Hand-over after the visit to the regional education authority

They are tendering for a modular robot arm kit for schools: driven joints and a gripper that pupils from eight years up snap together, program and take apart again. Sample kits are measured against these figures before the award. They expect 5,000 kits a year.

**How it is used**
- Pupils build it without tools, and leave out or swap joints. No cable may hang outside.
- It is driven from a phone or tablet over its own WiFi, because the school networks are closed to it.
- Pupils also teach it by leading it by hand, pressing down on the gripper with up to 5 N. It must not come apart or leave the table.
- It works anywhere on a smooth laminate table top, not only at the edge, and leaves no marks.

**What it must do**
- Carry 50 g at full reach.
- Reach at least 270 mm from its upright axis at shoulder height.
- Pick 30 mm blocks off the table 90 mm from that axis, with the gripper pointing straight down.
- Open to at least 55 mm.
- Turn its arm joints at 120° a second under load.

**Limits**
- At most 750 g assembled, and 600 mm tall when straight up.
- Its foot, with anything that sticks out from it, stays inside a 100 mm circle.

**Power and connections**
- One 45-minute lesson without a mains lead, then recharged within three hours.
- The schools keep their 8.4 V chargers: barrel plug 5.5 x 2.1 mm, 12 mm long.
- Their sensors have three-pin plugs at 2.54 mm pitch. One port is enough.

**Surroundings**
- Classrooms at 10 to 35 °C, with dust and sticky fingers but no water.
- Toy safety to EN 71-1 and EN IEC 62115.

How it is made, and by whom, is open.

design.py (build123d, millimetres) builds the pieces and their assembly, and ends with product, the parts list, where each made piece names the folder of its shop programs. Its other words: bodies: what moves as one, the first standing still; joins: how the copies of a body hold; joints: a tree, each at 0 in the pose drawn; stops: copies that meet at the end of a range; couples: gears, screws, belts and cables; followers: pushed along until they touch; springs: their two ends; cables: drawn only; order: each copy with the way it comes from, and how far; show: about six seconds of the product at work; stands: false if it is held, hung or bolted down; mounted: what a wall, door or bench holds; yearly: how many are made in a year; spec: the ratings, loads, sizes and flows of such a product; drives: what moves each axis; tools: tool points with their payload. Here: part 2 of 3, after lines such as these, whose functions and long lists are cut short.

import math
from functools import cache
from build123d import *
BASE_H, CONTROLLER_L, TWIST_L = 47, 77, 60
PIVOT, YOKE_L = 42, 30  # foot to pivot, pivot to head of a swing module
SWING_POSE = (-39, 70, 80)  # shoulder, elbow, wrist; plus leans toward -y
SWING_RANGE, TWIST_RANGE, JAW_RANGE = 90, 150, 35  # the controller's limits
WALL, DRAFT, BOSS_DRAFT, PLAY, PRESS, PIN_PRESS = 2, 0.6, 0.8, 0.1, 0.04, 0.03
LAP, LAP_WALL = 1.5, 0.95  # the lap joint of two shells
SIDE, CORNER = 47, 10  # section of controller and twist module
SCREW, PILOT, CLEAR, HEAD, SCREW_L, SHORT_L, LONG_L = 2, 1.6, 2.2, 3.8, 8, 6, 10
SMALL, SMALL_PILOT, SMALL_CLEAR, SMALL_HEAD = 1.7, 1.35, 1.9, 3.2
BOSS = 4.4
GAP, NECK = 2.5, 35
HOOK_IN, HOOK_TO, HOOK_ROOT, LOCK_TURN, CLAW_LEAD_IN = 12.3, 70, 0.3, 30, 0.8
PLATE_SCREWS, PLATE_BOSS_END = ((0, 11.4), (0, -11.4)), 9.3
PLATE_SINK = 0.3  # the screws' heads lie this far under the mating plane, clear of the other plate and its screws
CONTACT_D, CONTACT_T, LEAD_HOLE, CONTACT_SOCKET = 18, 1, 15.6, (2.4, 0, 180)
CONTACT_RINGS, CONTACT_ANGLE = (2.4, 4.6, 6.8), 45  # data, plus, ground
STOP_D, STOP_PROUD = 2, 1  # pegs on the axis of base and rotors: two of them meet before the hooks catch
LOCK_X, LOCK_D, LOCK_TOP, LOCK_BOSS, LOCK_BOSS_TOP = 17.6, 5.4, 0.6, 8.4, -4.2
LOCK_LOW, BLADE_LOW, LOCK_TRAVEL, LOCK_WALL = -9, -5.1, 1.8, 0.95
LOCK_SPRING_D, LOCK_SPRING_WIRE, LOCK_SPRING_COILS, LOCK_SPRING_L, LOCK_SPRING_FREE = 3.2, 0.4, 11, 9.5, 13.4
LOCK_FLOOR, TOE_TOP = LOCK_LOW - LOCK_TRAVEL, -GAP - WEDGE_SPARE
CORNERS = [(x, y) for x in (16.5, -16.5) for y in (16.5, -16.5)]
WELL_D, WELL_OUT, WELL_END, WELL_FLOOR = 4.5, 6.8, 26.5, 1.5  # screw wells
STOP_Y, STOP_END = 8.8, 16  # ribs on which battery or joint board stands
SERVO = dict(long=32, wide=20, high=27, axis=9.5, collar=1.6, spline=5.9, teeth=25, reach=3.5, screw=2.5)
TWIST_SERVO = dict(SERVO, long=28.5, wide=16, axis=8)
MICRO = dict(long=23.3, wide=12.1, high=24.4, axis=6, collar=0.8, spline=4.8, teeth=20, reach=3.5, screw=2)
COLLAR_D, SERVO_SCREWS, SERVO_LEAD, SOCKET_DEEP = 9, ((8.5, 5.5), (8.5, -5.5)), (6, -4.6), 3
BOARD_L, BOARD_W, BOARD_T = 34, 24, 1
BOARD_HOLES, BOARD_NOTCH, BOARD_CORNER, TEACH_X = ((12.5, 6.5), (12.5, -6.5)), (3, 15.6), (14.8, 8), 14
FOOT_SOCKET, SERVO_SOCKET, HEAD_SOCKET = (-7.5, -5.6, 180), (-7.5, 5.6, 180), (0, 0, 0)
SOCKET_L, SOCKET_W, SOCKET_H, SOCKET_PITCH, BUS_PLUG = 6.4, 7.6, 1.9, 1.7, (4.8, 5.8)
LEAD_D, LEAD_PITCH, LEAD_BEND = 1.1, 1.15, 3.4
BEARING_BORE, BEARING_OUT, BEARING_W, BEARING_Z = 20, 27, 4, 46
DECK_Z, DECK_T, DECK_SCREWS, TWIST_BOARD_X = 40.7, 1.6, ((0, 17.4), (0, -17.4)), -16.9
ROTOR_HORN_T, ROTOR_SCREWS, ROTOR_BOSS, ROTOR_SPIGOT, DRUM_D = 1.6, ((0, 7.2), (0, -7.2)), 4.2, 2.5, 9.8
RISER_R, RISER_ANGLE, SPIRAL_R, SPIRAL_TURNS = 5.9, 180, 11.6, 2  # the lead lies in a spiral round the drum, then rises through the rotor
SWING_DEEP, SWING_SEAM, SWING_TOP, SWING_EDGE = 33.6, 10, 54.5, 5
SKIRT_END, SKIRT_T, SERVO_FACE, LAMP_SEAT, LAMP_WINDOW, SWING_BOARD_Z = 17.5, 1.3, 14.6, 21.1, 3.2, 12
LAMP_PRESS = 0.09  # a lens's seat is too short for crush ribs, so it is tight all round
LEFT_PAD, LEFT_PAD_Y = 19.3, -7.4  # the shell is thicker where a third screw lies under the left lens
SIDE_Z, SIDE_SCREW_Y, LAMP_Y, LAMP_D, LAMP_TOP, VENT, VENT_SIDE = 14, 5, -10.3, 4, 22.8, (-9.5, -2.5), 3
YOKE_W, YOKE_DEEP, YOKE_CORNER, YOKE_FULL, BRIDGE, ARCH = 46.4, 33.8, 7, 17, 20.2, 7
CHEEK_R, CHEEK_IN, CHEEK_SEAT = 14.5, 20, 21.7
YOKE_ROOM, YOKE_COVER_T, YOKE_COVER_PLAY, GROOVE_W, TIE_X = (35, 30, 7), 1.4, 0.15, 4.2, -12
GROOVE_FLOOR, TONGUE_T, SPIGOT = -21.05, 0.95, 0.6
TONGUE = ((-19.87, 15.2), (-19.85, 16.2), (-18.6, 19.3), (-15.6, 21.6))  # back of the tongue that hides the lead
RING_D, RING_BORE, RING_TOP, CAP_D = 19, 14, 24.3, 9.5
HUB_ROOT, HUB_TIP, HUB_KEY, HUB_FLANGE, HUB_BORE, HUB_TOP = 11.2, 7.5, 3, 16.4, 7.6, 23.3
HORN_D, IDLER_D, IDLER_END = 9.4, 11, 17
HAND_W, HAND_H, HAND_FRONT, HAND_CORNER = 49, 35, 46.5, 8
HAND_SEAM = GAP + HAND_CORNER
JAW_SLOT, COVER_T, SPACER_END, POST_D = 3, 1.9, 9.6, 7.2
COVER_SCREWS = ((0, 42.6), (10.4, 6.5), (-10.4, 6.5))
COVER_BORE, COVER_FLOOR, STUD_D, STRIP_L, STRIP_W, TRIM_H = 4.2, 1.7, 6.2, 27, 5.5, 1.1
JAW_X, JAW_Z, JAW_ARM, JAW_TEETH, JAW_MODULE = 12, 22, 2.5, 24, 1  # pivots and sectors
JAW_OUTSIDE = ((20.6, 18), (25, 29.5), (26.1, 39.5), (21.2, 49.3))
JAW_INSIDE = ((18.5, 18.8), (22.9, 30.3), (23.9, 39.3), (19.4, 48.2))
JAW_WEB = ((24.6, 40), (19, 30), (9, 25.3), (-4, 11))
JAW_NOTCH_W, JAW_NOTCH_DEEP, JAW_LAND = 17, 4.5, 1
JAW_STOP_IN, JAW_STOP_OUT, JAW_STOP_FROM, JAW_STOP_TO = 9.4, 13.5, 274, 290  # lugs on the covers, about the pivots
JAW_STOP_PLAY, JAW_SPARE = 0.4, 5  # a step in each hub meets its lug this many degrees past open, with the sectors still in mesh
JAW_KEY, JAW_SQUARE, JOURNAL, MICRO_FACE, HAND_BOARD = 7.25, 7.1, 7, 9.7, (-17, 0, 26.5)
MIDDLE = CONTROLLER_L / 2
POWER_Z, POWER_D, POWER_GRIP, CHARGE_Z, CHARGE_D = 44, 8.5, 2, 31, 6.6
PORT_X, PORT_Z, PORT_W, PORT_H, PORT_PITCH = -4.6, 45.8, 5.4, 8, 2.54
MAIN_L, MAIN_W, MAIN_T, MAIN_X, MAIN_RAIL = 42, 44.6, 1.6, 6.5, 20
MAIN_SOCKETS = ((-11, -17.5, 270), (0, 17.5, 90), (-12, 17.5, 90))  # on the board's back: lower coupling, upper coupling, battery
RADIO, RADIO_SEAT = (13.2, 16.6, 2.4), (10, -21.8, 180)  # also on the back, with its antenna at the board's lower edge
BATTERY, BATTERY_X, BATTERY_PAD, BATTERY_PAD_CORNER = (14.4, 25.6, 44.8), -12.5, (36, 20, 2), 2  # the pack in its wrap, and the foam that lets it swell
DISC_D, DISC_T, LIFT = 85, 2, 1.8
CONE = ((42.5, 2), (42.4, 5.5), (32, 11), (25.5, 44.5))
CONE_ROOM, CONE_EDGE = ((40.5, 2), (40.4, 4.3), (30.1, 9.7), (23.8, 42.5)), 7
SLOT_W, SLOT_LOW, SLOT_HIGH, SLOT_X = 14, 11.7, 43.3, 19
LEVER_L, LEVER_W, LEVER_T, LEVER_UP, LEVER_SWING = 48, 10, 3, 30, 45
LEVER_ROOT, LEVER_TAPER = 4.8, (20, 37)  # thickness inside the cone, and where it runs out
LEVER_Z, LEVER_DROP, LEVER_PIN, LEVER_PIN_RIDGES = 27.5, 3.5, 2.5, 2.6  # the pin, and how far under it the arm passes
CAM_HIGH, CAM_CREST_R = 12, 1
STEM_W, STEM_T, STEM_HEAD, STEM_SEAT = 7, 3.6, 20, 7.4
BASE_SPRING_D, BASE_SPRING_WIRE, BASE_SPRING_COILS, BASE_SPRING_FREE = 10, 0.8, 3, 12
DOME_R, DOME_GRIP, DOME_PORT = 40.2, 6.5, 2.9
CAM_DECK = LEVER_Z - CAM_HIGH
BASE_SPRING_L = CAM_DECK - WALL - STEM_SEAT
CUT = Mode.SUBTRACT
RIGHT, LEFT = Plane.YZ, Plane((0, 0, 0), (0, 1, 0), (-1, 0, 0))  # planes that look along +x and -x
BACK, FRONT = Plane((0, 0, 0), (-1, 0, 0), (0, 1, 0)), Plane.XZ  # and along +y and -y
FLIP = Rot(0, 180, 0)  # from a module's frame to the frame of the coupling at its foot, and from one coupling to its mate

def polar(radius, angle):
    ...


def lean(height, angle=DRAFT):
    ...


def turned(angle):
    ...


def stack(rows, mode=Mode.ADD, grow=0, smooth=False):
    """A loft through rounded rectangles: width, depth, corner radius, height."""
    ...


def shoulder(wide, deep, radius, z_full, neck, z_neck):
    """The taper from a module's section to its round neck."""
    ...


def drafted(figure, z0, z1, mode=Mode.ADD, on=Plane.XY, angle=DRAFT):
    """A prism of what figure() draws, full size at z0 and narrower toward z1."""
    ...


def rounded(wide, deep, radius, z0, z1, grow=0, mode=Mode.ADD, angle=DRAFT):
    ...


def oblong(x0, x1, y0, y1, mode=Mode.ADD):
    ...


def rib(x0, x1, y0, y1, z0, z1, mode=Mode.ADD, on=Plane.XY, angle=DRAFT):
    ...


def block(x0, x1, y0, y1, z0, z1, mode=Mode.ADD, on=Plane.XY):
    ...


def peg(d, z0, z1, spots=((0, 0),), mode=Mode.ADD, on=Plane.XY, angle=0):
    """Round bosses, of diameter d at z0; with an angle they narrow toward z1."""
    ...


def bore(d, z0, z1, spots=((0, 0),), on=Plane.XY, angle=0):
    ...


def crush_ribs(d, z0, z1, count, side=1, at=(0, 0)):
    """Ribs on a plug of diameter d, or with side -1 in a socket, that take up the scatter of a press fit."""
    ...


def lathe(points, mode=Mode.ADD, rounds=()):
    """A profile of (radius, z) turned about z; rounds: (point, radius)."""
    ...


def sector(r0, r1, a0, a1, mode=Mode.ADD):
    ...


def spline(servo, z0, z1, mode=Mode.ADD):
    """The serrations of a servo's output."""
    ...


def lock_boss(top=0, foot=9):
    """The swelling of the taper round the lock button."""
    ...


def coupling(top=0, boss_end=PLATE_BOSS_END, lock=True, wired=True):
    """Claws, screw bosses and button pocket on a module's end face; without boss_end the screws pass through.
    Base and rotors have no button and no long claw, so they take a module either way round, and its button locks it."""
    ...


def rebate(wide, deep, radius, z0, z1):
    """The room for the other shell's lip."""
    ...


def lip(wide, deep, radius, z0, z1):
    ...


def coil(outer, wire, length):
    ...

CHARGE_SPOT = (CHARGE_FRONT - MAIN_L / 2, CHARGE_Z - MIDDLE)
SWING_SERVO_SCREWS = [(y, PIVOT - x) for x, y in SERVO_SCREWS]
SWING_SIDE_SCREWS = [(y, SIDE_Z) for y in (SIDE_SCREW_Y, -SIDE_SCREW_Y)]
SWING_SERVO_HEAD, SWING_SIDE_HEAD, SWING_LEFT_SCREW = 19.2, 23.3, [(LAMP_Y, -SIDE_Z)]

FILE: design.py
@cache
def make_swing_foot():
    """Drawn in its coupling's frame, so upside down."""
    skirt = (SIDE - 2 * WALL - 2 * PLAY, SWING_DEEP - 2 * WALL - 2 * PLAY, CORNER - WALL - PLAY)
    skirt_end = (skirt[0] - 0.25, skirt[1] - 0.4, skirt[2] - 0.15)
    inner = (skirt[0] - 2 * SKIRT_T, skirt[1] - 2 * SKIRT_T, skirt[2] - SKIRT_T)
    with BuildPart() as room:
        stack([(31, inner[1] - 0.4, 12, -GAP - WALL), (inner[0] - 0.2, inner[1] - 0.2, inner[2], 1 - SWING_SEAM), (*inner, -SKIRT_END)])
        for y, z in SWING_SIDE_SCREWS:
            rib(-BOARD_L / 2 - 0.15, -SIDE / 2, y - 2, y + 2, -GAP, 1 - SKIRT_END, CUT)
        rib(BOARD_CORNER[0] + 0.2, SIDE / 2, -SWING_DEEP / 2, -BOARD_CORNER[1] - 0.2, -GAP, 1 - SKIRT_END, CUT)  # boss of the left screw
        for angle in (0, 180):  # the way of the cores that form the hooks
            rib(4, 8.4, 11, 14.3, -SWING_SEAM, -GAP - WALL, on=turned(angle))
            rib(3.9, 8.5, 11, 15, -SKIRT_END, -SWING_SEAM, on=turned(angle))
    with BuildPart() as foot:
        shoulder(SIDE, SWING_DEEP, CORNER, -SWING_SEAM, SWING_DEEP - 0.5, -GAP)
        stack([(*skirt, -SWING_SEAM), (*skirt_end, -SKIRT_END)])
        lock_boss()
        add(room.part, mode=CUT)
        rib(LEFT_PAD - 0.15, SIDE, -SWING_DEEP, LEFT_PAD_Y + 0.3, -SKIRT_END, -SWING_SEAM, CUT)
        peg(4, -GAP - 1, -SWING_BOARD_Z, BOARD_HOLES, angle=1.2)
        coupling(boss_end=SWING_BOARD_Z)
        bore(SMALL_PILOT + 0.06, -SWING_BOARD_Z, SHORT_L - SWING_BOARD_Z, BOARD_HOLES, angle=BOSS_DRAFT)
        bore(SMALL_PILOT, 16, SIDE, SWING_SIDE_SCREWS, LEFT)
        bore(SMALL_PILOT, BOARD_CORNER[0], SIDE, SWING_LEFT_SCREW, RIGHT)
        bore(LAMP_WINDOW, 16, SIDE, [(LAMP_Y, SIDE_Z)], LEFT)
    return foot.part


@cache
def make_lamp():
    """A lens, lit on the right side; on the left it hides a screw. z runs out from the module's middle."""
    with BuildPart() as lamp:
        peg(LAMP_D + LAMP_PRESS, LAMP_SEAT, LAMP_TOP)
        fillet(lamp.edges().sort_by(Axis.Z)[-1], 0.8)
        chamfer(lamp.edges().sort_by(Axis.Z)[0], 0.2)
    return lamp.part


def hub_keys(z0, z1, grow=0, mode=Mode.ADD, on=Plane.XY):
    """The four keys between a hub and its cheek."""
    with BuildSketch(on.offset(z0)) as keys:
        Circle(HUB_ROOT / 2 + grow)
        for angle in (30, -30):
            Rectangle(2 * (HUB_TIP + grow), HUB_KEY + 2 * grow, rotation=angle)
    extrude(keys.sketch, z1 - z0, mode=mode)


def hub_socket(on, mode):
    hub_keys(CHEEK_IN - 1, CHEEK_SEAT, 0.06, mode, on)


def yoke_arch(mode):
    """The room between the cheeks."""
    low, play = -YOKE_L, lean(YOKE_L + BRIDGE - ARCH)
    with BuildSketch(FRONT) as arch:
        half = CHEEK_IN - lean(BRIDGE - ARCH)
        Polygon((-half - play, low), (half + play, low), (half - lean(ARCH), BRIDGE), (lean(ARCH) - half, BRIDGE), align=None)
        fillet(arch.vertices().group_by(Axis.Y)[-1], ARCH)
    extrude(arch.sketch, YOKE_DEEP, both=True, mode=mode)


def lead_groove():
    """The way for the lead, up the left cheek and round the arch. It is only one core deep, which leaves the eye round the ring 1.6 mm thick."""
    sections, slope = [], lean(YOKE_FULL + CHEEK_R, 0.55)
    for x, z, wide in ((GROOVE_FLOOR - slope, -CHEEK_R - 1, GROOVE_W + 0.8), (GROOVE_FLOOR, YOKE_FULL - 0.4, GROOVE_W + 0.2), (-19.8, BRIDGE, GROOVE_W + 0.1), (-16, YOKE_L - GAP - WALL - 1.3, GROOVE_W)):
        with BuildSketch(Plane.XY.offset(z)) as sketch:
            oblong(x, 0, -wide / 2, wide / 2)
        sections.append(sketch.sketch)
    loft(sections, ruled=True, mode=CUT)


def groove_window(mode):
    """Where the groove crosses the ring's seat, the floor is left open."""
    with BuildSketch(LEFT.offset(CHEEK_IN)) as window:
        Circle(RING_D / 2)
        Rectangle(GROOVE_W + 0.8, RING_D + 1, mode=Mode.INTERSECT)
    extrude(window.sketch, CHEEK_SEAT - CHEEK_IN, mode=mode)


@cache
def make_yoke():
    """The pivot is the x axis."""
    low, face = -CHEEK_R - 0.5, YOKE_L - GAP
    with BuildPart() as yoke:
        rounded(YOKE_W, YOKE_DEEP, YOKE_CORNER, YOKE_FULL, low)
        with BuildSketch(RIGHT):  # the cheeks flare toward the bridge
            Circle(CHEEK_R)
            y, z = polar(CHEEK_R, -8)
            wide = y + lean(YOKE_L - z, 8)
            Polygon((-y, z), (y, z), (wide, YOKE_L), (-wide, YOKE_L), align=None)
        extrude(amount=YOKE_W, both=True, mode=Mode.INTERSECT)
        shoulder(YOKE_W, YOKE_DEEP, YOKE_CORNER, YOKE_FULL, SWING_DEEP - 0.4, face)
        lock_boss(YOKE_L, 11)
        yoke_arch(CUT)
        wide, deep, radius = YOKE_ROOM
        stack([(wide + 0.1, deep + 0.1, radius, YOKE_FULL), (wide - 0.1, deep - 0.1, radius, BRIDGE + 2), (31.4, deep - 0.3, 14, face - WALL)], CUT)
        lead_groove()
        coupling(YOKE_L, boss_end=None)
        bore(BOSS + 2 * PLAY, face - WALL, face - WALL + SPIGOT, PLATE_SCREWS, angle=2)  # the cover's bosses enter here
        for side in (RIGHT, LEFT):
            hub_socket(side, CUT)
            bore(RING_D, CHEEK_SEAT, YOKE_W, on=side)
        groove_window(CUT)
    return yoke.part


def tongue_lane(mode):
    """The strip of the yoke's cover behind which the lead passes."""
    rib(-YOKE_W / 2, TIE_X - 2.6, PLAY - GROOVE_W / 2, GROOVE_W / 2 - PLAY, BRIDGE + YOKE_COVER_T, TONGUE[0][1], mode)


@cache
def make_yoke_cover():
    """Closes the bridge and the lead's groove from below, and takes the coupling plate's screws."""
    top = BRIDGE + YOKE_COVER_T
    with BuildPart() as tongue:
        tongue_lane(Mode.ADD)
        with BuildSketch(FRONT):
            Polygon(*TONGUE, (0, top), (0, TONGUE[0][1]), align=None)
        extrude(amount=GROOVE_W, both=True, mode=Mode.INTERSECT)
    with BuildPart() as cover:
        rounded(*YOKE_ROOM, top, YOKE_FULL, -YOKE_COVER_PLAY)
        tongue_lane(CUT)
        add(tongue.part)
        yoke_arch(CUT)
        with BuildSketch(FRONT):  # the tongue's tip stands proud of the cheek
            (x0, z0), (x1, z1) = TONGUE[:2]
            Polygon((x0, z0), (x0 + TONGUE_T, z0), (x1 + TONGUE_T + 0.9, z1 + 1.8), (x1, z1), align=None)
        extrude(amount=GROOVE_W / 2 - 2 * PLAY, both=True)
        bore(LOCK_D + 2 * (2 * PLAY + LOCK_WALL), YOKE_FULL, top, [(LOCK_X, 0)], angle=DRAFT)  # room for the button's pocket
        for s in (1, -1):  # forks for the tie that takes the lead's pull
            for half, y0, y1 in ((1.35, -4.2, -1.8), (0.95, 1.7, 3.2)):
                rib(TIE_X + s * half, TIE_X + s * (half + 1.1), y0, y1, top, top + 2.8)
        peg(BOSS, top, YOKE_L - GAP - WALL + SPIGOT, PLATE_SCREWS, angle=DRAFT)
        bore(PILOT, YOKE_L, BRIDGE + 1, PLATE_SCREWS)
    return cover.part


def hub():
    """What horn and idler share; z runs out along the pivot."""
    hub_keys(CHEEK_IN, CHEEK_SEAT)
    peg(HUB_FLANGE, CHEEK_SEAT, CHEEK_SEAT + 1)
    peg(RING_BORE - 0.2, CHEEK_SEAT, HUB_TOP)


SPLINE_TOP = SERVO_FACE + SERVO["collar"] + SERVO["reach"]
HORN_SEAT = SPLINE_TOP + 1.2


@cache
def make_horn():
    with BuildPart() as horn:
        hub()
        peg(HORN_D, CHEEK_IN, SPLINE_TOP - SOCKET_DEEP, angle=DRAFT)
        chamfer(horn.edges().sort_by(Axis.Z)[0], 0.3)
        spline(SERVO, SPLINE_TOP - SOCKET_DEEP, SPLINE_TOP, CUT)
        bore(SERVO["screw"] + 0.2, SPLINE_TOP, HORN_SEAT)
        bore(HUB_BORE, HORN_SEAT, HUB_TOP)
    return horn.part


@cache
def make_idler():
    with BuildPart() as idler:
        hub()
        peg(IDLER_D, CHEEK_IN, IDLER_END)
        chamfer(idler.edges().sort_by(Axis.Z)[0], 0.3)
        bore(HUB_BORE, CHEEK_SEAT, HUB_TOP)
        bore(HUB_BORE + 0.4, IDLER_END, CHEEK_SEAT, angle=DRAFT)
        rib(-GROOVE_W / 2, GROOVE_W / 2, 0, HUB_TIP, IDLER_END, CHEEK_SEAT, CUT)  # the lead turns up into the cheek
    return idler.part


@cache
def make_pivot_ring():
    out, step = (RING_D + PRESS) / 2, CHEEK_SEAT + 1
    with BuildPart() as ring:
        lathe([(HUB_FLANGE / 2 + PLAY, CHEEK_SEAT), (out - 0.3, CHEEK_SEAT), (out, CHEEK_SEAT + 0.3), (out, RING_TOP), (RING_BORE / 2 + 0.2, RING_TOP), (RING_BORE / 2, step), (HUB_FLANGE / 2 + PLAY, step)], rounds=[((out, RING_TOP), 0.7)])
        crush_ribs(2 * out, CHEEK_SEAT + 0.3, CHEEK_SEAT + 1.3, 8)
    return ring.part


@cache
def make_hub_cap():
    out, low, top = (HUB_BORE + PRESS) / 2, CHEEK_SEAT + 0.2, RING_TOP
    with BuildPart() as cap:
        lathe([(0, top), (CAP_D / 2, top), (CAP_D / 2, HUB_TOP), (out, HUB_TOP), (out, low + 0.3), (out - 0.2, low), (2.75, low), (2.75, HUB_TOP), (0, HUB_TOP)], rounds=[((CAP_D / 2, top), 0.4)])
        crush_ribs(2 * out, low + 0.4, HUB_TOP, 6)
    return cap.part


# ---------------------------------------------------------------- gripper

HAND_FACE = HAND_H / 2
COVER_TOP = HAND_FACE + JAW_SLOT + COVER_T
MICRO_TOP = MICRO_FACE + MICRO["collar"] + MICRO["reach"]


@cache
def make_gripper_shell():
    front, inner = HAND_FRONT - WALL, HAND_FACE - WALL
    near, far, floor = JAW_X - MICRO["wide"] / 2 - PLAY, JAW_X + MICRO["wide"] / 2 + PLAY, MICRO_FACE - MICRO["high"] - PLAY
    with BuildPart() as room:
        rib(WALL - HAND_W / 2, HAND_W / 2 - WALL, -inner, inner, HAND_SEAM, front)
        fillet(room.edges().group_by(Axis.Z)[-1].filter_by(Axis.Y), HAND_CORNER - WALL)
        for s, seat in ((1, MICRO_FACE + PLAY), (-1, floor)):  # the servo's pocket
            drafted(lambda: (oblong(near - 1.5, near, seat - s * 3, s * HAND_FACE), oblong(near - 1, near + 1.4, seat, s * HAND_FACE)), front + 0.5, 27, CUT)
            rib(far - 2, far - 0.5, seat, s * HAND_FACE, front + 0.5, 27, CUT)
            rib(far, HAND_W / 2, seat - s * 5, seat - s * 3.5, front + 0.5, 18, CUT)
            rib(-BOSS / 2, BOSS / 2, s * (inner - 3), s * HAND_FACE, front + 0.5, COVER_SCREWS[0][1] - BOSS / 2, CUT)
            rib(HAND_BOARD[0] - 1.7, HAND_BOARD[0] + BOARD_T + 1.7, s * (BOARD_W / 2 - 1), s * HAND_FACE, front + 0.5, 30, CUT)
        rib(HAND_BOARD[0] - 0.3, HAND_BOARD[0] + BOARD_T + 0.3, -BOARD_W / 2 - 0.3, BOARD_W / 2 + 0.3, 30, HAND_BOARD[2] + BOARD_L / 2 + PLAY)
        rib(near + 2, far - 3, -2.7, -1.3, front + 0.5, JAW_Z - MICRO["axis"] + MICRO["long"], CUT)
    with BuildPart() as shell:
        with BuildSketch(FRONT) as side:
            taper = lean(HAND_FRONT - HAND_SEAM)
            Polygon((-HAND_W / 2, HAND_SEAM), (HAND_W / 2, HAND_SEAM), (HAND_W / 2 - taper, HAND_FRONT), (taper - HAND_W / 2, HAND_FRONT), align=None)
            fillet(side.vertices().group_by(Axis.Y)[-1], HAND_CORNER)
        extrude(amount=HAND_FACE, both=True)
        add(room.part, mode=CUT)
        rebate(HAND_W, HAND_H, 1.3, HAND_SEAM, HAND_SEAM + LAP + PLAY)
        for side in (FRONT, BACK):
            bore(JOURNAL + 0.2, inner - 0.4, HAND_FACE, [(JAW_X, JAW_Z), (-JAW_X, JAW_Z)], side)
            bore(PILOT, inner - 3.2, HAND_FACE, COVER_SCREWS[:1], side)
    return shell.part


@cache
def make_gripper_foot():
    """Drawn in its coupling's frame, so upside down."""
    inner, end = HAND_FACE - WALL, -HAND_SEAM - LAP
    with BuildPart() as room:
        rib(WALL - HAND_W / 2, HAND_W / 2 - WALL, -inner, inner, end, -GAP - WALL)
        fillet(room.edges().group_by(Axis.Z)[-1].filter_by(Axis.Y), HAND_CORNER - WALL)
        for s in (1, -1):
            for x, z in COVER_SCREWS[1:]:
                rib(x - BOSS / 2, x + BOSS / 2, s * (inner - 2.8), s * HAND_FACE, -GAP, -z - BOSS / 2, CUT)
            rib(13, HAND_W / 2, s * (STOP_Y - 0.7), s * (STOP_Y + 0.7), -GAP, BOARD_L / 2 - HAND_BOARD[2], CUT)
    with BuildPart() as foot:
        with BuildSketch(FRONT):
            with Locations((0, -GAP - HAND_CORNER - 1)):
                RectangleRounded(HAND_W, 2 * HAND_CORNER + 2, HAND_CORNER)
            oblong(-HAND_W, HAND_W, -HAND_SEAM, -HAND_W, mode=CUT)
        extrude(amount=HAND_FACE, both=True)
        lip(HAND_W, HAND_H, 1.3, -HAND_SEAM, end)
        lock_boss()
        add(room.part, mode=CUT)
        rib(-JAW_X - 3, -JAW_X + 3, -0.8, 0.8, -GAP - 1, MICRO["axis"] - JAW_Z)  # holds the servo in its pocket
        coupling()
        for side in (FRONT, BACK):
            bore(PILOT, inner - 3, HAND_FACE, [(x, -z) for x, z in COVER_SCREWS[1:]], side)
    return foot.part


@cache
def make_gripper_cover():
    """y runs along the gripper, z out from its middle."""
    under, post = HAND_FACE + JAW_SLOT, COVER_SCREWS[0]
    with BuildPart() as lugs:  # the jaws open against these
        drafted(lambda: sector(JAW_STOP_IN, JAW_STOP_OUT, JAW_STOP_FROM, JAW_STOP_TO), under, HAND_FACE, on=Plane((JAW_X, JAW_Z, 0)))
        mirror(about=Plane.YZ)
    with BuildPart() as cover:
        with BuildSketch(Plane.XY.offset(under)):
            with Locations((0, (GAP + HAND_FRONT) / 2)):
                RectangleRounded(HAND_W, HAND_FRONT - GAP, HAND_CORNER)
        extrude(amount=COVER_T)
        fillet(cover.edges().group_by(Axis.Z)[-1], 0.5)
        with BuildSketch(Plane.XY.offset(HAND_FACE)):  # spacer and post, between which the jaws swing
            with Locations((0, (GAP + HAND_FRONT) / 2)):
                RectangleRounded(HAND_W, HAND_FRONT - GAP, HAND_CORNER)
            oblong(-HAND_W, HAND_W, SPACER_END, HAND_W, mode=CUT)
            for x0, x1, y0 in ((-6.8, 6.8, 4), (14, 20.5, 5.4), (-14, -20.5, 5.4)):
                oblong(x0, x1, y0, SPACER_END - 1.3, mode=CUT)
            with Locations(post):
                Circle(POST_D / 2)
            oblong(-POST_D / 2, POST_D / 2, post[1], HAND_FRONT)
        extrude(amount=JAW_SLOT)
        add(lugs.part)
        bore(COVER_BORE, COVER_TOP, HAND_FACE + COVER_FLOOR, COVER_SCREWS, angle=DRAFT)
        bore(CLEAR, HAND_FACE, under, COVER_SCREWS)
    return cover.part


def trim_pegs(spots):
    peg(COVER_BORE + PRESS, 0, -1.3, spots, angle=DRAFT)
    for spot in spots:
        crush_ribs(COVER_BORE + PRESS, 0, -1, 3, at=spot)
    bore(2, -1.3, -0.5, spots)


@cache
def make_cover_stud():
    with BuildPart() as stud:
        peg(STUD_D, 0, TRIM_H)
        fillet(stud.edges().sort_by(Axis.Z)[-1], 0.5)
        bore(3, TRIM_H, 0.5, angle=20)
        trim_pegs([(0, 0)])
    return stud.part


@cache
def make_cover_strip():
    with BuildPart() as strip:
        with BuildSketch():
            SlotOverall(STRIP_L, STRIP_W)
        extrude(amount=TRIM_H + 0.3)
        fillet(strip.edges().group_by(Axis.Z)[-1], 0.5)
        with BuildSketch(Plane.XY.offset(TRIM_H + 0.3)):
            SlotOverall(STRIP_L - 4, 1.8)
        extrude(amount=-0.5, mode=CUT)
        trim_pegs([(x, 0) for x, y in COVER_SCREWS[1:]])
    return strip.part


def tooth():
    """One involute tooth along +x, with its backlash."""
    pitch = JAW_TEETH * JAW_MODULE / 2
    base, root, tip = pitch * math.cos(math.radians(20)), pitch - 1.25 * JAW_MODULE, pitch + JAW_MODULE
    involute = lambda r: math.degrees(math.tan(math.acos(base / r)) - math.acos(base / r))
    half = lambda r: 90 / JAW_TEETH - math.degrees(0.06 / pitch) + involute(pitch) - involute(r)
    with BuildLine() as flanks:
        for s in (1, -1):
            ThreePointArc(*[polar(r, s * half(r)) for r in (base, pitch, tip)])
        Line(polar(tip, half(tip)), polar(tip, -half(tip)))
        Polyline(polar(base, half(base)), polar(root - 0.3, half(base)), polar(root - 0.3, -half(base)), polar(base, -half(base)))
    return Face(Wire(flanks.edges()))


JAW_HALF = HAND_FACE + (JAW_SLOT + JAW_ARM) / 2


def jaw_channel(mode):
    """The room between the jaw's arms; it opens toward -x."""
    tight = JAW_HALF - JAW_ARM
    with BuildSketch(FRONT) as channel:
        Polygon((40, lean(13) - tight), (40, tight - lean(13)), (-27, tight + lean(54)), (-27, -tight - lean(54)), align=None)
    extrude(channel.sketch, 65, both=True, mode=mode)


@cache
def make_jaw():
    """z is the pivot. The two arms' teeth stand half a pitch apart, so that a jaw meshes with its own copy turned over."""
    hub_r, root, step = JAW_X - 0.2, JAW_X - 1.25 * JAW_MODULE, 360 / JAW_TEETH
    with BuildSketch() as blade:
        with BuildLine():
            for line in (JAW_OUTSIDE, JAW_INSIDE):
                Line(*line[:2])
                ThreePointArc(*line[1:])
            Line(JAW_OUTSIDE[0], JAW_INSIDE[0])
            Polyline(JAW_OUTSIDE[-1], (JAW_OUTSIDE[-1][0] - JAW_LAND, JAW_OUTSIDE[-1][1]), JAW_INSIDE[-1])
        make_face()
    with BuildPart() as jaw:
        for s, first in ((1, 135), (-1, 135 - step / 2)):
            with BuildSketch(Plane.XY.offset(s * JAW_HALF)):
                with BuildLine():
                    Polyline(JAW_WEB[0], JAW_OUTSIDE[1], JAW_OUTSIDE[0], polar(hub_r, -21), (0, 0), JAW_WEB[3], JAW_WEB[2])
                    ThreePointArc(*JAW_WEB[2::-1])
                make_face()
                add(blade.sketch)
                Circle(hub_r)
                ends = (first - step * 0.75, first + step * 5.75)
                roots = [polar(root, first + k * step) for k in range(6)]
                Polygon(polar(root, ends[0]), *roots, polar(root, ends[1]), polar(2 * root, ends[1]), polar(2 * root, ends[0]), align=None, mode=CUT)
                sector(JAW_STOP_IN - JAW_STOP_PLAY, JAW_STOP_OUT, ends[1], JAW_STOP_TO + JAW_SPARE, CUT)  # room for the cover's lug
                add([tooth().rotate(Axis.Z, first + k * step) for k in range(6)])
                Rectangle(JAW_KEY, JAW_KEY, mode=CUT)
            extrude(amount=-s * JAW_ARM)
        jaw_channel(CUT)
        extrude(blade.sketch, JAW_HALF, both=True)
        with BuildSketch(RIGHT):  # the notch in the tip
            tip = JAW_OUTSIDE[-1][1]
            Polygon((tip, -JAW_NOTCH_W / 2), (tip, JAW_NOTCH_W / 2), (tip - JAW_NOTCH_DEEP, 1), (tip - JAW_NOTCH_DEEP, -1), align=None)
        extrude(amount=30, mode=CUT)
    return jaw.part


def jaw_key(end):
    """A square in the jaw's arm, and a journal in the shell; z runs out along the pivot."""
    with BuildSketch(Plane.XY.offset(HAND_FACE + PLAY)) as square:
        RectangleRounded(JAW_SQUARE, JAW_SQUARE, 0.8)
    extrude(square.sketch, JAW_SLOT - 2 * PLAY)
    peg(JOURNAL, HAND_FACE + PLAY, end, angle=DRAFT)


JAW_HORN_SEAT = MICRO_TOP + 1.5


@cache
def make_jaw_horn():
    with BuildPart() as horn:
        jaw_key(MICRO_TOP - SOCKET_DEEP)
        spline(MICRO, MICRO_TOP - SOCKET_DEEP, MICRO_TOP, CUT)
        bore(CLEAR, MICRO_TOP, JAW_HORN_SEAT)
        bore(4.5, HAND_FACE + JAW_SLOT, JAW_HORN_SEAT, angle=DRAFT)
    return horn.part


@cache
def make_jaw_pivot():
    end = HAND_FACE - WALL - 0.5
    with BuildPart() as pivot:
        jaw_key(end)
        chamfer(pivot.edges().sort_by(Axis.Z)[0], 0.3)
        bore(4, HAND_FACE + JAW_SLOT, end + 1.2, angle=DRAFT)
    return pivot.part


# ---------------------------------------------------------------- suction base


def lever_slot(mode):
    rib(-SLOT_W / 2 - 0.2, SLOT_W / 2 + 0.2, SLOT_LOW - 0.2, SLOT_HIGH + 0.2, SLOT_X + 33, SLOT_X, mode, RIGHT)
    rib(-SLOT_W / 2 - 0.2, SLOT_W / 2 + 0.2, SLOT_HIGH - 1, BASE_H - 1, SLOT_X + 33, SLOT_X + 2, mode, RIGHT)  # leaves a land on the slot's roof


@cache
def make_base_cone():
    ceiling, stop_x = CONE_ROOM[-1][1], 17
    with BuildPart() as room:
        lathe([(0, DISC_T), *CONE_ROOM, (0, ceiling)], rounds=[(CONE_ROOM[-1], CONE_EDGE - WALL)])
        for s in (1, -1):  # the slot's side walls
            rib(stop_x - WALL - 0.2, DISC_D, s * (SLOT_W / 2 + 0.4), s * (SLOT_W / 2 + 2.2), ceiling + 1, SLOT_LOW, CUT)
        stop_z = LEVER_Z + lean(stop_x, LEVER_UP) + (LEVER_ROOT / 2 - LEVER_DROP) / math.cos(math.radians(LEVER_UP))
        rib(stop_x - WALL, stop_x + 0.1, -SLOT_W / 2 - 1, SLOT_W / 2 + 1, ceiling + 1, stop_z, CUT)  # the lever's upper stop
    with BuildPart() as cone:
        lathe([(0, DISC_T), *CONE, (0, BASE_H - GAP)], rounds=[(CONE[-1], CONE_EDGE), (CONE[1], 2), (CONE[2], 2)])
        add(room.part, mode=CUT)
        coupling(BASE_H, boss_end=None, lock=False, wired=False)
        peg(STOP_D, BASE_H - GAP - 1, BASE_H + STOP_PROUD, angle=DRAFT)  # keeps a rotor off
        lever_slot(CUT)
    return cone.part


@cache
def make_base_dome():
    top, rim, pocket = CONE_ROOM[-1][1], DOME_R, BASE_SPRING_D / 2 + 0.4
    with BuildPart() as dome:
        lathe([(rim - 3, DISC_T), (rim, DISC_T), (rim - 0.03, 3.8), (29.2, 9.2), (pocket + 2.1, 10.6), (pocket + 2, CAM_DECK), (0, CAM_DECK), (0, CAM_DECK - WALL), (pocket, CAM_DECK - WALL), (pocket + 0.1, 8.6), (28.3, 7.2), (rim - 3.1, 3.1)])
        peg(7, 9, top, PLATE_SCREWS, angle=1)
        bore(4, 7, top - DOME_GRIP, PLATE_SCREWS, angle=1)
        bore(PILOT, top, top - DOME_GRIP, PLATE_SCREWS)
        block(-STEM_W / 2 - 0.15, STEM_W / 2 + 0.15, -STEM_T / 2 - 0.15, STEM_T / 2 + 0.15, CAM_DECK - WALL, CAM_DECK, CUT)
        bore(DOME_PORT, 7, 16, [(0, LEVER_Z)], FRONT)  # the lever's pin is pushed in through this post
    return dome.part


STEM_LOW = LIFT + 1.4
STEM_KEYS = [polar(7.6, angle) for angle in (45, 135, 225, 315)]


@cache
def make_lift_stem():
    with BuildPart() as stem:
        peg(STEM_HEAD, STEM_LOW, STEM_LOW + 2)
        bore(2.4, STEM_LOW, STEM_LOW + 2, STEM_KEYS)
        peg(BASE_SPRING_D + 0.4, STEM_LOW + 2, STEM_SEAT)
        rib(-STEM_W / 2 - 0.05, STEM_W / 2 + 0.05, -STEM_T / 2 - 0.05, STEM_T / 2 + 0.05, STEM_SEAT, LEVER_Z + 3.8)
        bore(6, STEM_LOW, STEM_LOW + 2.2, angle=DRAFT)
        bore(LEVER_PIN - PIN_PRESS, -STEM_T, STEM_T, [(0, LEVER_Z)], FRONT)
    return stem.part


@cache
def make_suction_disc():
    """Drawn lifted, as it holds."""
    hub_r, land, top = STEM_HEAD / 2 + 2, 36, STEM_SEAT - 0.8
    with BuildPart() as disc:
        lathe([(0, LIFT), (hub_r - 1, LIFT), (land, 0), (DISC_D / 2 - 0.23, 0), (DISC_D / 2 - 0.2, DISC_T), (land, DISC_T), (hub_r + 1, LIFT + DISC_T), (hub_r, top), (0, top)])
        add(make_lift_stem(), mode=CUT)
    return disc.part


def lever_fork(mode):
    rib(-CAM_HIGH - 2, LEVER_W, -STEM_T / 2 - 0.4, STEM_T / 2 + 0.4, -26, 9, mode, RIGHT)


@cache
def make_base_lever():
    """z is the pin. One flat of the cam holds the disc lifted, and ends 2 mm past centre; the other lets it down."""

    def on_flat(high, angle, along):
        (x, y), (u, v) = polar(high, angle), polar(along, angle + 90)
        return x + u, y + v

    held, free, swing = -90 - LEVER_UP, -90 - LEVER_UP + LEVER_SWING, math.radians(LEVER_SWING)
    crest = (CAM_HIGH - LIFT - CAM_HIGH * math.cos(swing)) / math.sin(swing)
    arm = [(9.5, LEVER_ROOT / 2), *zip(LEVER_TAPER, (LEVER_ROOT / 2, LEVER_T / 2)), (LEVER_L - 0.8, LEVER_T / 2), (LEVER_L, 0.7)]
    under, over = [(x, -y - LEVER_DROP) for x, y in arm], [(x, y - LEVER_DROP) for x, y in arm[::-1]]
    with BuildSketch() as profile:
        Polygon(on_flat(CAM_HIGH, held, -3.5), on_flat(CAM_HIGH, held, crest), on_flat(CAM_HIGH - LIFT, free, 3), *under, *over, (2, 3.8), (-3.2, 3.4), align=None)
        fillet(profile.vertices().sort_by_distance((*on_flat(CAM_HIGH, held, crest), 0))[0], CAM_CREST_R)
    with BuildPart() as lever:
        extrude(profile.sketch, LEVER_W / 2, taper=DRAFT)
        rib(11, LEVER_TAPER[0] + 4, -0.7 - LEVER_DROP, 0.7 - LEVER_DROP, LEVER_W / 2, 1, CUT)  # cores out the root
        mirror(about=Plane.XY)
        lever_fork(CUT)
        bore(LEVER_PIN + 0.2, -LEVER_W, LEVER_W)
    return lever.part


@cache
def make_lever_pin():
    """DIN 1475: the ridges beside its three centre grooves bite into the stem, the plain ends carry the lever."""
    low, high = LEVER_W / 3, 2 * LEVER_W / 3
    with BuildPart() as pin:
        peg(LEVER_PIN, 0, LEVER_W)
        chamfer(pin.edges().filter_by(GeomType.CIRCLE), 0.25)
        for angle in (0, 120, 240):
            peg(0.4, low, high, [polar(LEVER_PIN_RIDGES / 2 - 0.2, angle + side) for side in (-17, 17)])
            bore(0.36, low, high, [polar(LEVER_PIN / 2, angle)])
    return pin.part


@cache
def make_base_spring():
    return coil(BASE_SPRING_D, BASE_SPRING_WIRE, BASE_SPRING_L)


# ---------------------------------------------------------------- screws


def recess(d, top):
    for angle in (0, 90):
        block(-0.5 * d, 0.5 * d, -0.12 * d, 0.12 * d, top, top - 0.35 * d, CUT, turned(angle))


@cache
def make_flat_screw(d, head, length):
    """Countersunk, thread-forming, cross recess."""
    with BuildPart() as screw:
        lathe([(0, 0), (head / 2, 0), (d / 2, (d - head) / 2), (d / 2, 0.5 - length), (d / 2 - 0.3, -length), (0, -length)])
        recess(d, 0)
    return screw.part


@cache
def make_pan_screw(d, head, length):
    """Pan head, cross recess."""
    high = 0.8 * d
    with BuildPart() as screw:
        lathe([(0, high), (head / 2, high), (head / 2, 0), (d / 2, 0), (d / 2, 0.5 - length), (d / 2 - 0.3, -length), (0, -length)], rounds=[((head / 2, high), 0.35 * d)])
        recess(d, high)
    return screw.part


# ---------------------------------------------------------------- the chain, copy by copy

UP, DOWN = (0, 0, 1), (0, 0, -1)
ABOUT = Rot(0, 0, 180)  # half a turn, which brings the two lock buttons of a coupling to opposite sides
places, bodies = {}, {"base": []}
joins, joints, stops, springs, cables, drives, couples = [], [], [], [], [], [], []


def point(frame, xyz=(0, 0, 0)):
    return [round(v, 4) for v in (frame * Pos(*xyz)).position]


def way(frame, xyz):
    return [round(b - a, 4) for a, b in zip(frame.position, (frame * Pos(*xyz)).position)]


def copy(piece, place, body):
    places.setdefault(piece, []).append(place)
    name = f"{piece}-{len(places[piece])}"
    bodies.setdefault(body, []).append(name)
    return name


def put(names, frame=None, side=UP, travel=20):
    step = {"put": [names] if isinstance(names, str) else list(names)}
    return {**step, "from": way(frame, side), "travel": travel} if frame else step


def group(name, steps, frame=None, side=UP, travel=20):
    return [{"group": name, "steps": steps}, put("@" + name, frame, side, travel)]


def lead(*runs):
    """Ground, plus and data side by side, through runs of (body, frame, corners). A corner may give its own step from core to core."""
    for core, colour in ((-1, "black"), (0, "red"), (1, "yellow")):
        through = []
        for body, frame, corners in runs:
            corners = [Vector(c[:3]) + Vector(c[3:] or (0, -LEAD_PITCH, 0)) * core for c in corners]
            legs = [b - a for a, b in zip(corners, corners[1:])]
            spots = [(corners[0], legs[0].normalized())]
            for corner, before, after in zip(corners[1:], legs, legs[1:]):
                reach = min(LEAD_BEND * math.tan(math.radians(before.get_angle(after)) / 2), before.length, after.length)
                spots += [(corner + leg.normalized() * reach * s, leg.normalized()) for leg, s in ((before, -1), (after, 1))]
            spots.append((corners[-1], legs[-1].normalized()))
            for at, head in spots:
                if not through or math.dist(point(frame, at), through[-1][1]) > 1:
                    through.append([body, point(frame, at), way(frame, head)])
        through[-1][1] = point(frame, corners[-1])
        cables.append({"d": LEAD_D, "finish": f"{colour} rubber", "through": through})


def seat(socket, z, back=False):
    """The place of a socket (x, y, heading) on a board's face at z."""
    x, y, heading = socket
    return Pos(x, y, z) * Rot(0, 0, heading) * Rot(180 * back, 0, 0)


def plug(place, ahead=0):
    """The corner where a lead leaves the plug at this place, or a corner further ahead."""
    return (*point(place, (SOCKET_L / 2 + ahead, 0, SOCKET_H / 2)), *way(place, (0, -LEAD_PITCH if ahead else -SOCKET_PITCH, 0)))


CONTACT_SEAT = seat(CONTACT_SOCKET, -GAP, back=True)


def contact(face, ahead=2.4):
    """The first two corners of the lead from the coupling at this face."""
    return [plug(face * CONTACT_SEAT), plug(face * CONTACT_SEAT, ahead)]


def push_joint(name, on, frame, side, travel):
    joints.append({"name": name, "type": "slide", "on": on, "moves": name, "at": point(frame), "axis": way(frame, side), "range": [0, travel]})


def drive(name, on, moves, frame, axis, limits, servo, rated, peak, speed):
    joints.append({"name": name, "type": "hinge", "on": on, "moves": moves, "at": point(frame), "axis": way(frame, axis), "range": list(limits)})
    drives.append({"joint": name, "by": list(servo), "rated": rated, "peak": peak, "speed": speed, "brake": False})

def fit_coupling(host, frame, body, lock=True, wired=True, screw="Flat screw"):
    """Plate, contacts and lock button on the host's end face."""
    steps, button, mover = [], None, None
    if lock:
        mover = f"lock {len(places.get('Lock button', [])) + 1}"
        spring = copy("Lock spring", frame * Pos(LOCK_X, 0, LOCK_FLOOR), body)
        button = copy("Lock button", frame, mover)
        push_joint(mover, body, frame * Pos(LOCK_X, 0, 0), DOWN, LOCK_TRAVEL)
        springs.append({"copy": spring, "from": [body, point(frame, (LOCK_X, 0, LOCK_FLOOR))], "to": [mover, point(frame, (LOCK_X, 0, LOCK_FLOOR + LOCK_SPRING_L))]})
        steps += [put(spring, frame), put(button, frame)]
    if wired:
        board = copy("Contact board", frame * Pos(0, 0, -GAP), body)
        strip = copy("Contact strip", frame * Pos(0, 0, CONTACT_T - GAP) * Rot(0, 0, CONTACT_ANGLE), body)
        socket = copy("Bus socket", frame * CONTACT_SEAT, body)
        pegs = [] if lock else [copy("Stop peg", frame * Pos(0, 0, CONTACT_T - GAP), body)]
        joins.extend([part, board, "solder"] for part in (strip, socket, *pegs))
        steps += group(board.lower(), [put(board), put([strip, *pegs], frame), put(socket, frame, DOWN)], frame)
    plate = copy("Coupling plate", frame, body)
    screws = [copy(screw, frame * Pos(*spot, -PLATE_SINK), body) for spot in PLATE_SCREWS]
    if lock:
        stops.append({"joint": mover, "at": LOCK_TRAVEL, "between": [button, host]})
    return {"steps": [*steps, put(plate, frame), put(screws, frame)], "host": host, "plate": plate, "button": button, "lock": mover, "frame": frame}


def fit_cap(piece, frame, body):
    """An end cap with its coupling, screwed into a shell, and the plugs over its screws."""
    cap = copy(piece, frame, body)
    end = fit_coupling(cap, frame, body)
    screws = [copy("Cap screw", frame * Pos(x, y, WELL_FLOOR - WELL_END), body) for x, y in CORNERS]
    plugs = [copy("Screw plug", frame * Pos(x, y) * Rot(0, 0, math.degrees(math.atan2(y, x))), body) for x, y in CORNERS]
    joins.extend([name, cap, "press"] for name in plugs)
    return end, [*group(cap.lower(), [put(cap), *end["steps"]], frame, UP, 30), put(screws, frame, UP, 35), put(plugs, frame)]


def fit_sockets(board, frame, body, seats):
    names = [copy("Bus socket", frame * place, body) for place in seats]
    joins.extend([name, board, "solder"] for name in names)
    return put(names, frame * seats[0])


BOARD_SEATS = [seat(socket, BOARD_T) for socket in (FOOT_SOCKET, SERVO_SOCKET, HEAD_SOCKET)]


def fit_joint_board(frame, body, sockets=3):
    board = copy("Joint board", frame, body)
    return board, [put(board), fit_sockets(board, frame, body, BOARD_SEATS[:sockets])]


WIRE_H = BOARD_T + SOCKET_H / 2
UPRIGHT = Plane((0, 0, 0), (0, 0, 1), (1, 0, 0)).location  # a joint board that stands along its module


def suction_base():
    at = Location()
    stem, disc = copy("Lift stem", at, "cup"), copy("Suction disc", at, "cup")
    spring, dome = copy("Base spring", Pos(0, 0, STEM_SEAT), "base"), copy("Base dome", at, "base")
    lever = copy("Base lever", Pos(0, 0, LEVER_Z) * Rot(90, 0, LEVER_UP), "lever")
    pin = copy("Lever pin", Pos(0, LEVER_W / 2, LEVER_Z) * Rot(90, 0, 0), "cup")
    cone = copy("Base cone", at, "base")
    head = fit_coupling(cone, Pos(0, 0, BASE_H), "base", lock=False, wired=False, screw="Long screw")
    joins.extend([[disc, stem, "overmould"], [pin, stem, "press"]])
    joints.append({"name": "cup", "type": "slide", "on": "base", "moves": "cup", "at": [0, 0, CAM_DECK], "axis": UP, "range": [-LIFT, 0.1]})
    joints.append({"name": "lever", "type": "hinge", "on": "cup", "moves": "lever", "at": [0, 0, LEVER_Z], "axis": [0, 1, 0], "range": [0, LEVER_SWING], "holds_by": [lever, dome]})
    stops.extend({"joint": "lever", "at": angle, "between": [lever, cone]} for angle in (0, LEVER_SWING))
    springs.append({"copy": spring, "from": ["cup", [0, 0, STEM_SEAT]], "to": ["base", [0, 0, STEM_SEAT + BASE_SPRING_L]]})
    steps = [put(stem), {"put": [disc], "in_place": "poured"}, put(spring, at, UP, 25), put(dome, at, UP, 30), put(lever, at), put(pin, at, (0, -1, 0), 25)]
    return head, [*steps, {"put": [cone], "path": [[0, 0, 20], [17, 0, 0], [0, 0, 35]]}, *head["steps"]]


def controller(at):
    shell, battery = copy("Controller shell", at, "base"), copy("Battery", at * Pos(BATTERY_X, 0, MIDDLE), "base")
    pad_at = at * Pos(BATTERY_X - BATTERY[0] / 2, 0, MIDDLE) * Rot(0, -90, 0)
    pad = copy("Battery pad", pad_at, "base")
    side = Plane((MAIN_X, 0, MIDDLE), (0, -1, 0), (-1, 0, 0)).location  # the main board's front
    top, seats = at * side, [seat(socket, -MAIN_T, back=True) for socket in MAIN_SOCKETS]
    board = copy("Main board", top * Pos(0, 0, -MAIN_T), "base")
    radio_at = top * seat(RADIO_SEAT, -MAIN_T, back=True)
    radio = copy("Radio", radio_at, "base")
    switch_at, port_at = top * Pos(-MAIN_L / 2, POWER_Z - MIDDLE), top * Pos(MAIN_L / 2, PORT_Z - MIDDLE)
    socket_at = top * Pos(*CHARGE_SPOT) * Rot(0, 0, -90)
    socket, contacts = copy("Charge socket", socket_at, "base"), copy("Charge contacts", socket_at, "base")
    switch, plunger = copy("Power switch", switch_at, "base"), copy("Power plunger", switch_at, "power")
    port, pins = copy("Sensor port", port_at, "base"), copy("Port pins", port_at, "base")
    button_at = switch_at * Pos(0.2, 0, MAIN_X) * Rot(0, -90, 0)
    button = copy("Power button", button_at, "power")
    joins.extend([*([part, board, "solder"] for part in (socket, switch, port, radio)), [button, plunger, "press"], [pad, battery, "glue"]])
    push_joint("power", "base", button_at, DOWN, 1.5)
    parts = [put(board), put([socket, contacts], top), put([switch, plunger], top), put([port, pins], top), put(radio, radio_at), fit_sockets(board, top, "base", seats)]
    foot, foot_steps = fit_cap("Controller cap", at * ABOUT * FLIP, "base")
    head, head_steps = fit_cap("Controller cap", at * Pos(0, 0, CONTROLLER_L) * ABOUT, "base")
    (low, high, pack), over = (side * place for place in seats), CONTROLLER_L - 11
    lead(("base", at, [*contact(ABOUT * FLIP, 4), (-4.8, 0, 10.3, 0, LEAD_PITCH, 0), (2, 5, 11, 0, 0, LEAD_PITCH), plug(low, 6.5), plug(low)]))
    lead(("base", at, [*contact(Pos(0, 0, CONTROLLER_L) * ABOUT), plug(high, 9), plug(high)]))
    lead(("base", at, [*[(-9, 3, z, 0, LEAD_PITCH, 0) for z in (MIDDLE + BATTERY[2] / 2, over - 1)], plug(pack, 5.5), plug(pack)]))
    # Battery and board slide in on their rails, plugged, until they stop against the upper cap.
    steps = [put(shell), *head_steps, *group("battery", [put(battery), put(pad, pad_at)], at, DOWN, 55), *group("main board", parts, at, DOWN, 55)]
    return foot, head, [*steps, *foot_steps, put(button, button_at)]


def twist(at, joint, fixed, moving):
    under, horn_z = DECK_Z - DECK_T, BEARING_Z - ROTOR_HORN_T
    shell, deck, servo_at = copy("Twist shell", at, fixed), copy("Servo deck", at, fixed), at * Pos(0, 0, under)
    servo = copy("Twist servo case", servo_at, fixed), copy("Twist servo output", servo_at, moving)
    servo_screws = [copy("Flat screw", at * Pos(x, y, DECK_Z), fixed) for x, y in SERVO_SCREWS]
    deck_screws = [copy("Flat screw", at * Pos(x, y, under) * FLIP, fixed) for x, y in DECK_SCREWS]
    bearing = copy("Bearing outer", at * Pos(0, 0, BEARING_Z), fixed), copy("Bearing inner", at * Pos(0, 0, BEARING_Z), moving)
    face = at * Pos(0, 0, TWIST_L)
    rotor, horn = copy("Rotor", face, moving), copy("Rotor horn", at, moving)
    horn_screws = [copy("Flat screw", at * Pos(x, y, horn_z) * FLIP, moving) for x, y in ROTOR_SCREWS]
    head = fit_coupling(rotor, face, moving, lock=False)
    board_at = Pos(TWIST_BOARD_X, 0, STOP_END + BOARD_L / 2) * UPRIGHT
    board, parts = fit_joint_board(at * board_at, fixed)
    switch_at, mover = at * board_at * Pos(TEACH_X, 0, 0) * FLIP, f"{joint} teach"
    switch, plunger = copy("Teach switch", switch_at, fixed), copy("Teach plunger", switch_at, mover)
    button = copy("Teach button", switch_at * Pos(0, 0, 3.8), mover)
    joins.extend([[bearing[0], shell, "press"], [bearing[1], rotor, "press"], [switch, board, "solder"], [button, plunger, "press"]])
    push_joint(mover, fixed, switch_at, DOWN, 0.3)
    foot, foot_steps = fit_cap("Twist cap", at * ABOUT * FLIP, fixed)
    drive(joint, fixed, moving, face, UP, (-TWIST_RANGE, TWIST_RANGE), servo, *TWIST_RATING)
    from_foot, to_servo, to_head = (board_at * place for place in BOARD_SEATS)
    lead((fixed, at, [*contact(ABOUT * FLIP), (-8.5, 2.5, 7.2, 0, 0, LEAD_PITCH), plug(from_foot, 14), plug(from_foot)]))
    lead((fixed, at, [(*SERVO_LEAD, under - TWIST_SERVO["high"]), (*SERVO_LEAD, 8.6), plug(to_servo, 13.7), plug(to_servo)]))
    level, count = (DECK_Z + horn_z) / 2, 12 * SPIRAL_TURNS
    spiral = [(*polar(SPIRAL_R + (RISER_R - SPIRAL_R) * (k - 1) / (count - 1), RISER_ANGLE - 30 * k), level, 0, 0, -LEAD_PITCH) for k in range(1, count)]
    riser, on_edge = polar(RISER_R, RISER_ANGLE), (0, LEAD_PITCH, -LEAD_PITCH)
    rising = [(*riser, level, *on_edge), (*riser, 49.4, 0, LEAD_PITCH, 0), (-4.8, 0, 52, LEAD_PITCH, 0, 0)]
    lead((fixed, at, [plug(to_head), (TWIST_BOARD_X + WIRE_H, 0, level, *on_edge), *spiral[:-3]]), (moving, at, [*spiral[-3:], *rising, *contact(Pos(0, 0, TWIST_L), 4)[::-1]]))
    tie = copy("Lead tie", at * Pos(*riser, BEARING_Z + 1.3) * Rot(0, 0, RISER_ANGLE + 90), moving)
    # The rotor's lead hangs out through the bearing. Its plug passes the horn's slot; it is wound round the drum in the open, and the deck closes over it.
    steps = [put(shell), put(bearing, at, DOWN, 45), *group(rotor.lower(), [put(rotor), *head["steps"]], at), {"put": [tie], "in_place": "tied"}]
    steps += [put(horn, at, DOWN, 45), put(horn_screws, at, DOWN, 45)]
    steps += [*group(deck.lower(), [put(deck), put(servo, at, DOWN), put(servo_screws, at)], at, DOWN, 45), put(deck_screws, at, DOWN, 40)]
    steps += [*group(board.lower(), [*parts, put([switch, plunger], switch_at)], at, DOWN, 45), put(button, switch_at), *foot_steps]
    return foot, head, steps


def swing(at, joint, fixed, moving, angle):
    shell, servo_at = copy("Swing shell", at, fixed), at * Plane((SERVO_FACE, 0, PIVOT), (0, 0, -1), (1, 0, 0)).location
    pivot = at * Pos(0, 0, PIVOT) * Rot(angle, 0, 0)
    servo = copy("Servo case", servo_at, fixed), copy("Servo output", pivot * RIGHT.location * Pos(0, 0, SERVO_FACE), moving)
    servo_screws = [copy("Long screw", at * RIGHT.location * Pos(*spot, SWING_SERVO_HEAD), fixed) for spot in SWING_SERVO_SCREWS]
    base = copy("Swing foot", at * FLIP, fixed)
    foot = fit_coupling(base, at * FLIP, fixed)
    board_at = Pos(0, 0, SWING_BOARD_Z) * ABOUT
    board, parts = fit_joint_board(at * board_at, fixed)
    board_screws = [copy("Board screw", at * board_at * Pos(*spot, BOARD_T), fixed) for spot in BOARD_HOLES]
    side_screws = [copy("Side screw", at * RIGHT.location * Pos(*spot, SWING_SIDE_HEAD), fixed) for spot in SWING_SIDE_SCREWS]
    left_screw = copy("Side screw", at * LEFT.location * Pos(*SWING_LEFT_SCREW[0], LAMP_SEAT), fixed)
    steps = [put(shell), {"put": list(servo), "path": [way(at, (-2.7, 0, 0)), way(at, (0, 0, -50))]}, put(servo_screws, at, (1, 0, 0))]
    # The yoke's lead is laid through the left bore before the servo goes in. The foot closes the shell last, once its three leads are plugged.
    closing = [*group(base.lower(), [put(base), *foot["steps"], *group(board.lower(), parts, at), put(board_screws, at)], at, DOWN), put(side_screws, at, (1, 0, 0))]
    closing.append(put(left_screw, at, (-1, 0, 0)))
    yoke, cover = copy("Yoke", pivot, moving), copy("Yoke cover", pivot, moving)
    head = fit_coupling(yoke, pivot * Pos(0, 0, YOKE_L), moving)
    turn = YOKE_L - GAP - 4.3  # the lead's height in the bridge
    tie = copy("Lead tie", pivot * Pos(TIE_X, 0, turn) * Rot(0, 90, 0) * Rot(0, 0, 90), moving)
    steps += group(yoke.lower(), [put(yoke), {"put": [tie], "in_place": "tied"}, put(cover, pivot, DOWN, 45), *head["steps"]], pivot, UP, 40)
    for side, piece in ((RIGHT.location, "Horn"), (LEFT.location * Rot(0, 0, 180), "Idler")):
        out, lamp_at = pivot * side, at * Pos(0, LAMP_Y, SIDE_Z) * side
        lamp, centre = copy("Lamp", lamp_at, fixed), copy(piece, out, moving)
        ring, cap = copy("Pivot ring", out, moving), copy("Hub cap", out, moving)
        screw = [put(copy("Spline screw", out * Pos(0, 0, HORN_SEAT), moving), out)] if piece == "Horn" else []
        joins.extend([[lamp, shell, "press"], [ring, yoke, "press"], [cap, centre, "press"]])
        steps += [put(centre, out), *screw, put(ring, out), put(cap, out)]
        closing.append(put(lamp, lamp_at))
    drive(joint, fixed, moving, pivot, (1, 0, 0), (-SWING_RANGE - angle, SWING_RANGE - angle), servo, *SERVO_RATING)
    from_foot, to_servo, to_head = (board_at * place for place in BOARD_SEATS)
    back, tap = SERVO_FACE - SERVO["high"], (SERVO_LEAD[1], PIVOT - SERVO_LEAD[0])
    lead((fixed, at, [*contact(FLIP), (8, 2, 7.2), (15.4, -FOOT_SOCKET[1], 7.2), plug(from_foot, 4.7), plug(from_foot)]))
    lead((fixed, at, [(back, *tap), (-15.9, *tap), (-15.9, tap[0], 17.6), (15.6, 1.5, 17.6), plug(to_servo, 4.9), plug(to_servo)]))
    groove, half_turned = GROOVE_FLOOR + LEAD_D / 2, polar(-LEAD_PITCH, angle / 2)
    free = [(-14.6, 3, 25, LEAD_PITCH, 0, 0), (-13.4, 0, 34), (-13.4, 0, PIVOT), (-17, 0, PIVOT, 0, *half_turned)]  # it twists over this whole length
    lead((fixed, at, [plug(to_head), plug(to_head, 11.4), *free]),
         (moving, pivot, [(groove, 0, LEAD_BEND), (groove, 0, 16.4), (-19.2, 0, 19.8), (-15.3, 0, turn), (TIE_X + 4.5, 0, turn), *contact(Pos(0, 0, YOKE_L))[::-1]]))
    return foot, head, steps + closing


def gripper(at, body):
    shell, base = copy("Gripper shell", at, body), copy("Gripper foot", at * FLIP, body)
    servo_at = at * Plane((JAW_X, MICRO_FACE, JAW_Z), (0, 0, 1), (0, 1, 0)).location
    servo = copy("Micro servo case", servo_at, body), copy("Micro servo output", servo_at, "right jaw")
    board_at = Pos(*HAND_BOARD) * UPRIGHT
    board, parts = fit_joint_board(at * board_at, body, sockets=2)
    foot = fit_coupling(base, at * FLIP, body)
    steps = [put(shell), put(servo, at, DOWN, 35), *group(board.lower(), parts, at, DOWN, 40), *group("gripper foot", [put(base), *foot["steps"]], at, DOWN)]
    jaws = []
    for name, side in (("right jaw", at), ("left jaw", at * Rot(0, 0, 180))):
        axis = side * Pos(JAW_X, 0, JAW_Z)
        jaws.append(copy("Jaw", axis * FRONT.location, name))
        steps.append(put(jaws[-1], side, (1, 0, 0), 35))
        for out in (axis * FRONT.location, axis * BACK.location):
            if name == "right jaw" and len(places.get("Jaw pivot", [])) == 1:
                out = servo_at * Pos(0, 0, -MICRO_FACE)
                steps += [put(copy("Jaw horn", out, name), out), put(copy("Horn screw", out * Pos(0, 0, JAW_HORN_SEAT), name), out)]
            else:
                steps.append(put(copy("Jaw pivot", out, name), out))
    for side in (at * BACK.location, at * FRONT.location):
        cover = copy("Gripper cover", side, body)
        screws = [copy("Cover screw", side * Pos(*spot, HAND_FACE + COVER_FLOOR), body) for spot in COVER_SCREWS]
        trim = [copy("Cover stud", side * Pos(*COVER_SCREWS[0], COVER_TOP), body), copy("Cover strip", side * Pos(0, COVER_SCREWS[1][1], COVER_TOP), body)]
        joins.extend([name, cover, "press"] for name in trim)
        steps += [put(cover, side), put(screws, side), put(trim, side)]
    drive("grip", body, "right jaw", at * Pos(JAW_X, 0, JAW_Z), (0, -1, 0), (0, JAW_RANGE), servo, *MICRO_RATING)
    joints.append({"name": "left jaw", "type": "hinge", "on": body, "moves": "left jaw", "at": point(at, (-JAW_X, 0, JAW_Z)), "axis": way(at, (0, -1, 0)), "range": [-JAW_RANGE, 0]})
    couples.append({"follows": "left jaw", "drive": "grip", "ratio": -1, "between": jaws[::-1]})
    from_foot, to_servo, rear = board_at * BOARD_SEATS[0], board_at * BOARD_SEATS[1], JAW_Z - MICRO["axis"]
    lead((body, at, [*contact(FLIP, 4), (4.8, 0, 10.4), (-8, -FOOT_SOCKET[1], 12), plug(from_foot, 3.5), plug(from_foot)]))
    lead((body, at, [(JAW_X, -6, rear), (JAW_X, -6, 12.3), plug(to_servo, 3.5), plug(to_servo)]))
    return foot, None, steps


def couple(name, module, below):
    """The user sets the module on the one below, 30 degrees off, and twists it up the ramps until the lock buttons wedge in."""
    foot, head, steps = module
    frame = below["frame"]
    order.append({"group": name, "steps": steps})
    pressed = {end["button"]: way(end["frame"], (0, 0, -LOCK_TRAVEL)) for end in (foot, below) if end["button"]}
    order.append({**put("@" + name, frame, UP, 15), "turn": {"at": point(frame), "axis": way(frame, UP), "angle": LOCK_TURN}, "aside": pressed})
    stops.extend({"joint": end["lock"], "at": 0, "between": [end["button"], other["plate"]]} for end, other in ((foot, below), (below, foot)) if end["button"])
    # A bayonet: rigid hooks turn behind the plates' lugs, and only the lock buttons snap in
    joins.extend([[foot["host"], below["plate"], "snap"], [below["host"], foot["plate"], "snap"]])
    return head


# N m rated (a third of stall) and at the servo's own current limit, degrees a second under load
SERVO_RATING, TWIST_RATING, MICRO_RATING = (0.8, 1.6, 120), (0.5, 1.1, 120), (0.2, 0.45, 60)

end, order = suction_base()
end = couple("controller", controller(Pos(0, 0, BASE_H)), end)
end = couple("waist module", twist(Pos(0, 0, BASE_H + CONTROLLER_L), "waist", "base", "turret"), end)
links = ("turret", "upper arm", "forearm", "wrist link")
for k, name in enumerate(("shoulder", "elbow", "wrist")):
    end = couple(f"{name} module", swing(end["frame"], name, links[k], links[k + 1], SWING_POSE[k]), end)
end = couple("roll module", twist(end["frame"] * ABOUT, "roll", "wrist link", "hand"), end)
HAND = end["frame"] * ABOUT
couple("gripper", gripper(HAND, "hand"), end)
TOOL = point(HAND, (0, 0, JAW_Z + 45))


def copies(piece, shape):
    return [place * shape for place in places[piece]]


if __name__ == "__main__":
    assembly = Compound(children=[
        *copies("Base cone", make_base_cone()),  # Base cone
        *copies("Base dome", make_base_dome()),  # Base dome
        *copies("Suction disc", make_suction_disc()),  # Suction disc
        *copies("Lift stem", make_lift_stem()),  # Lift stem
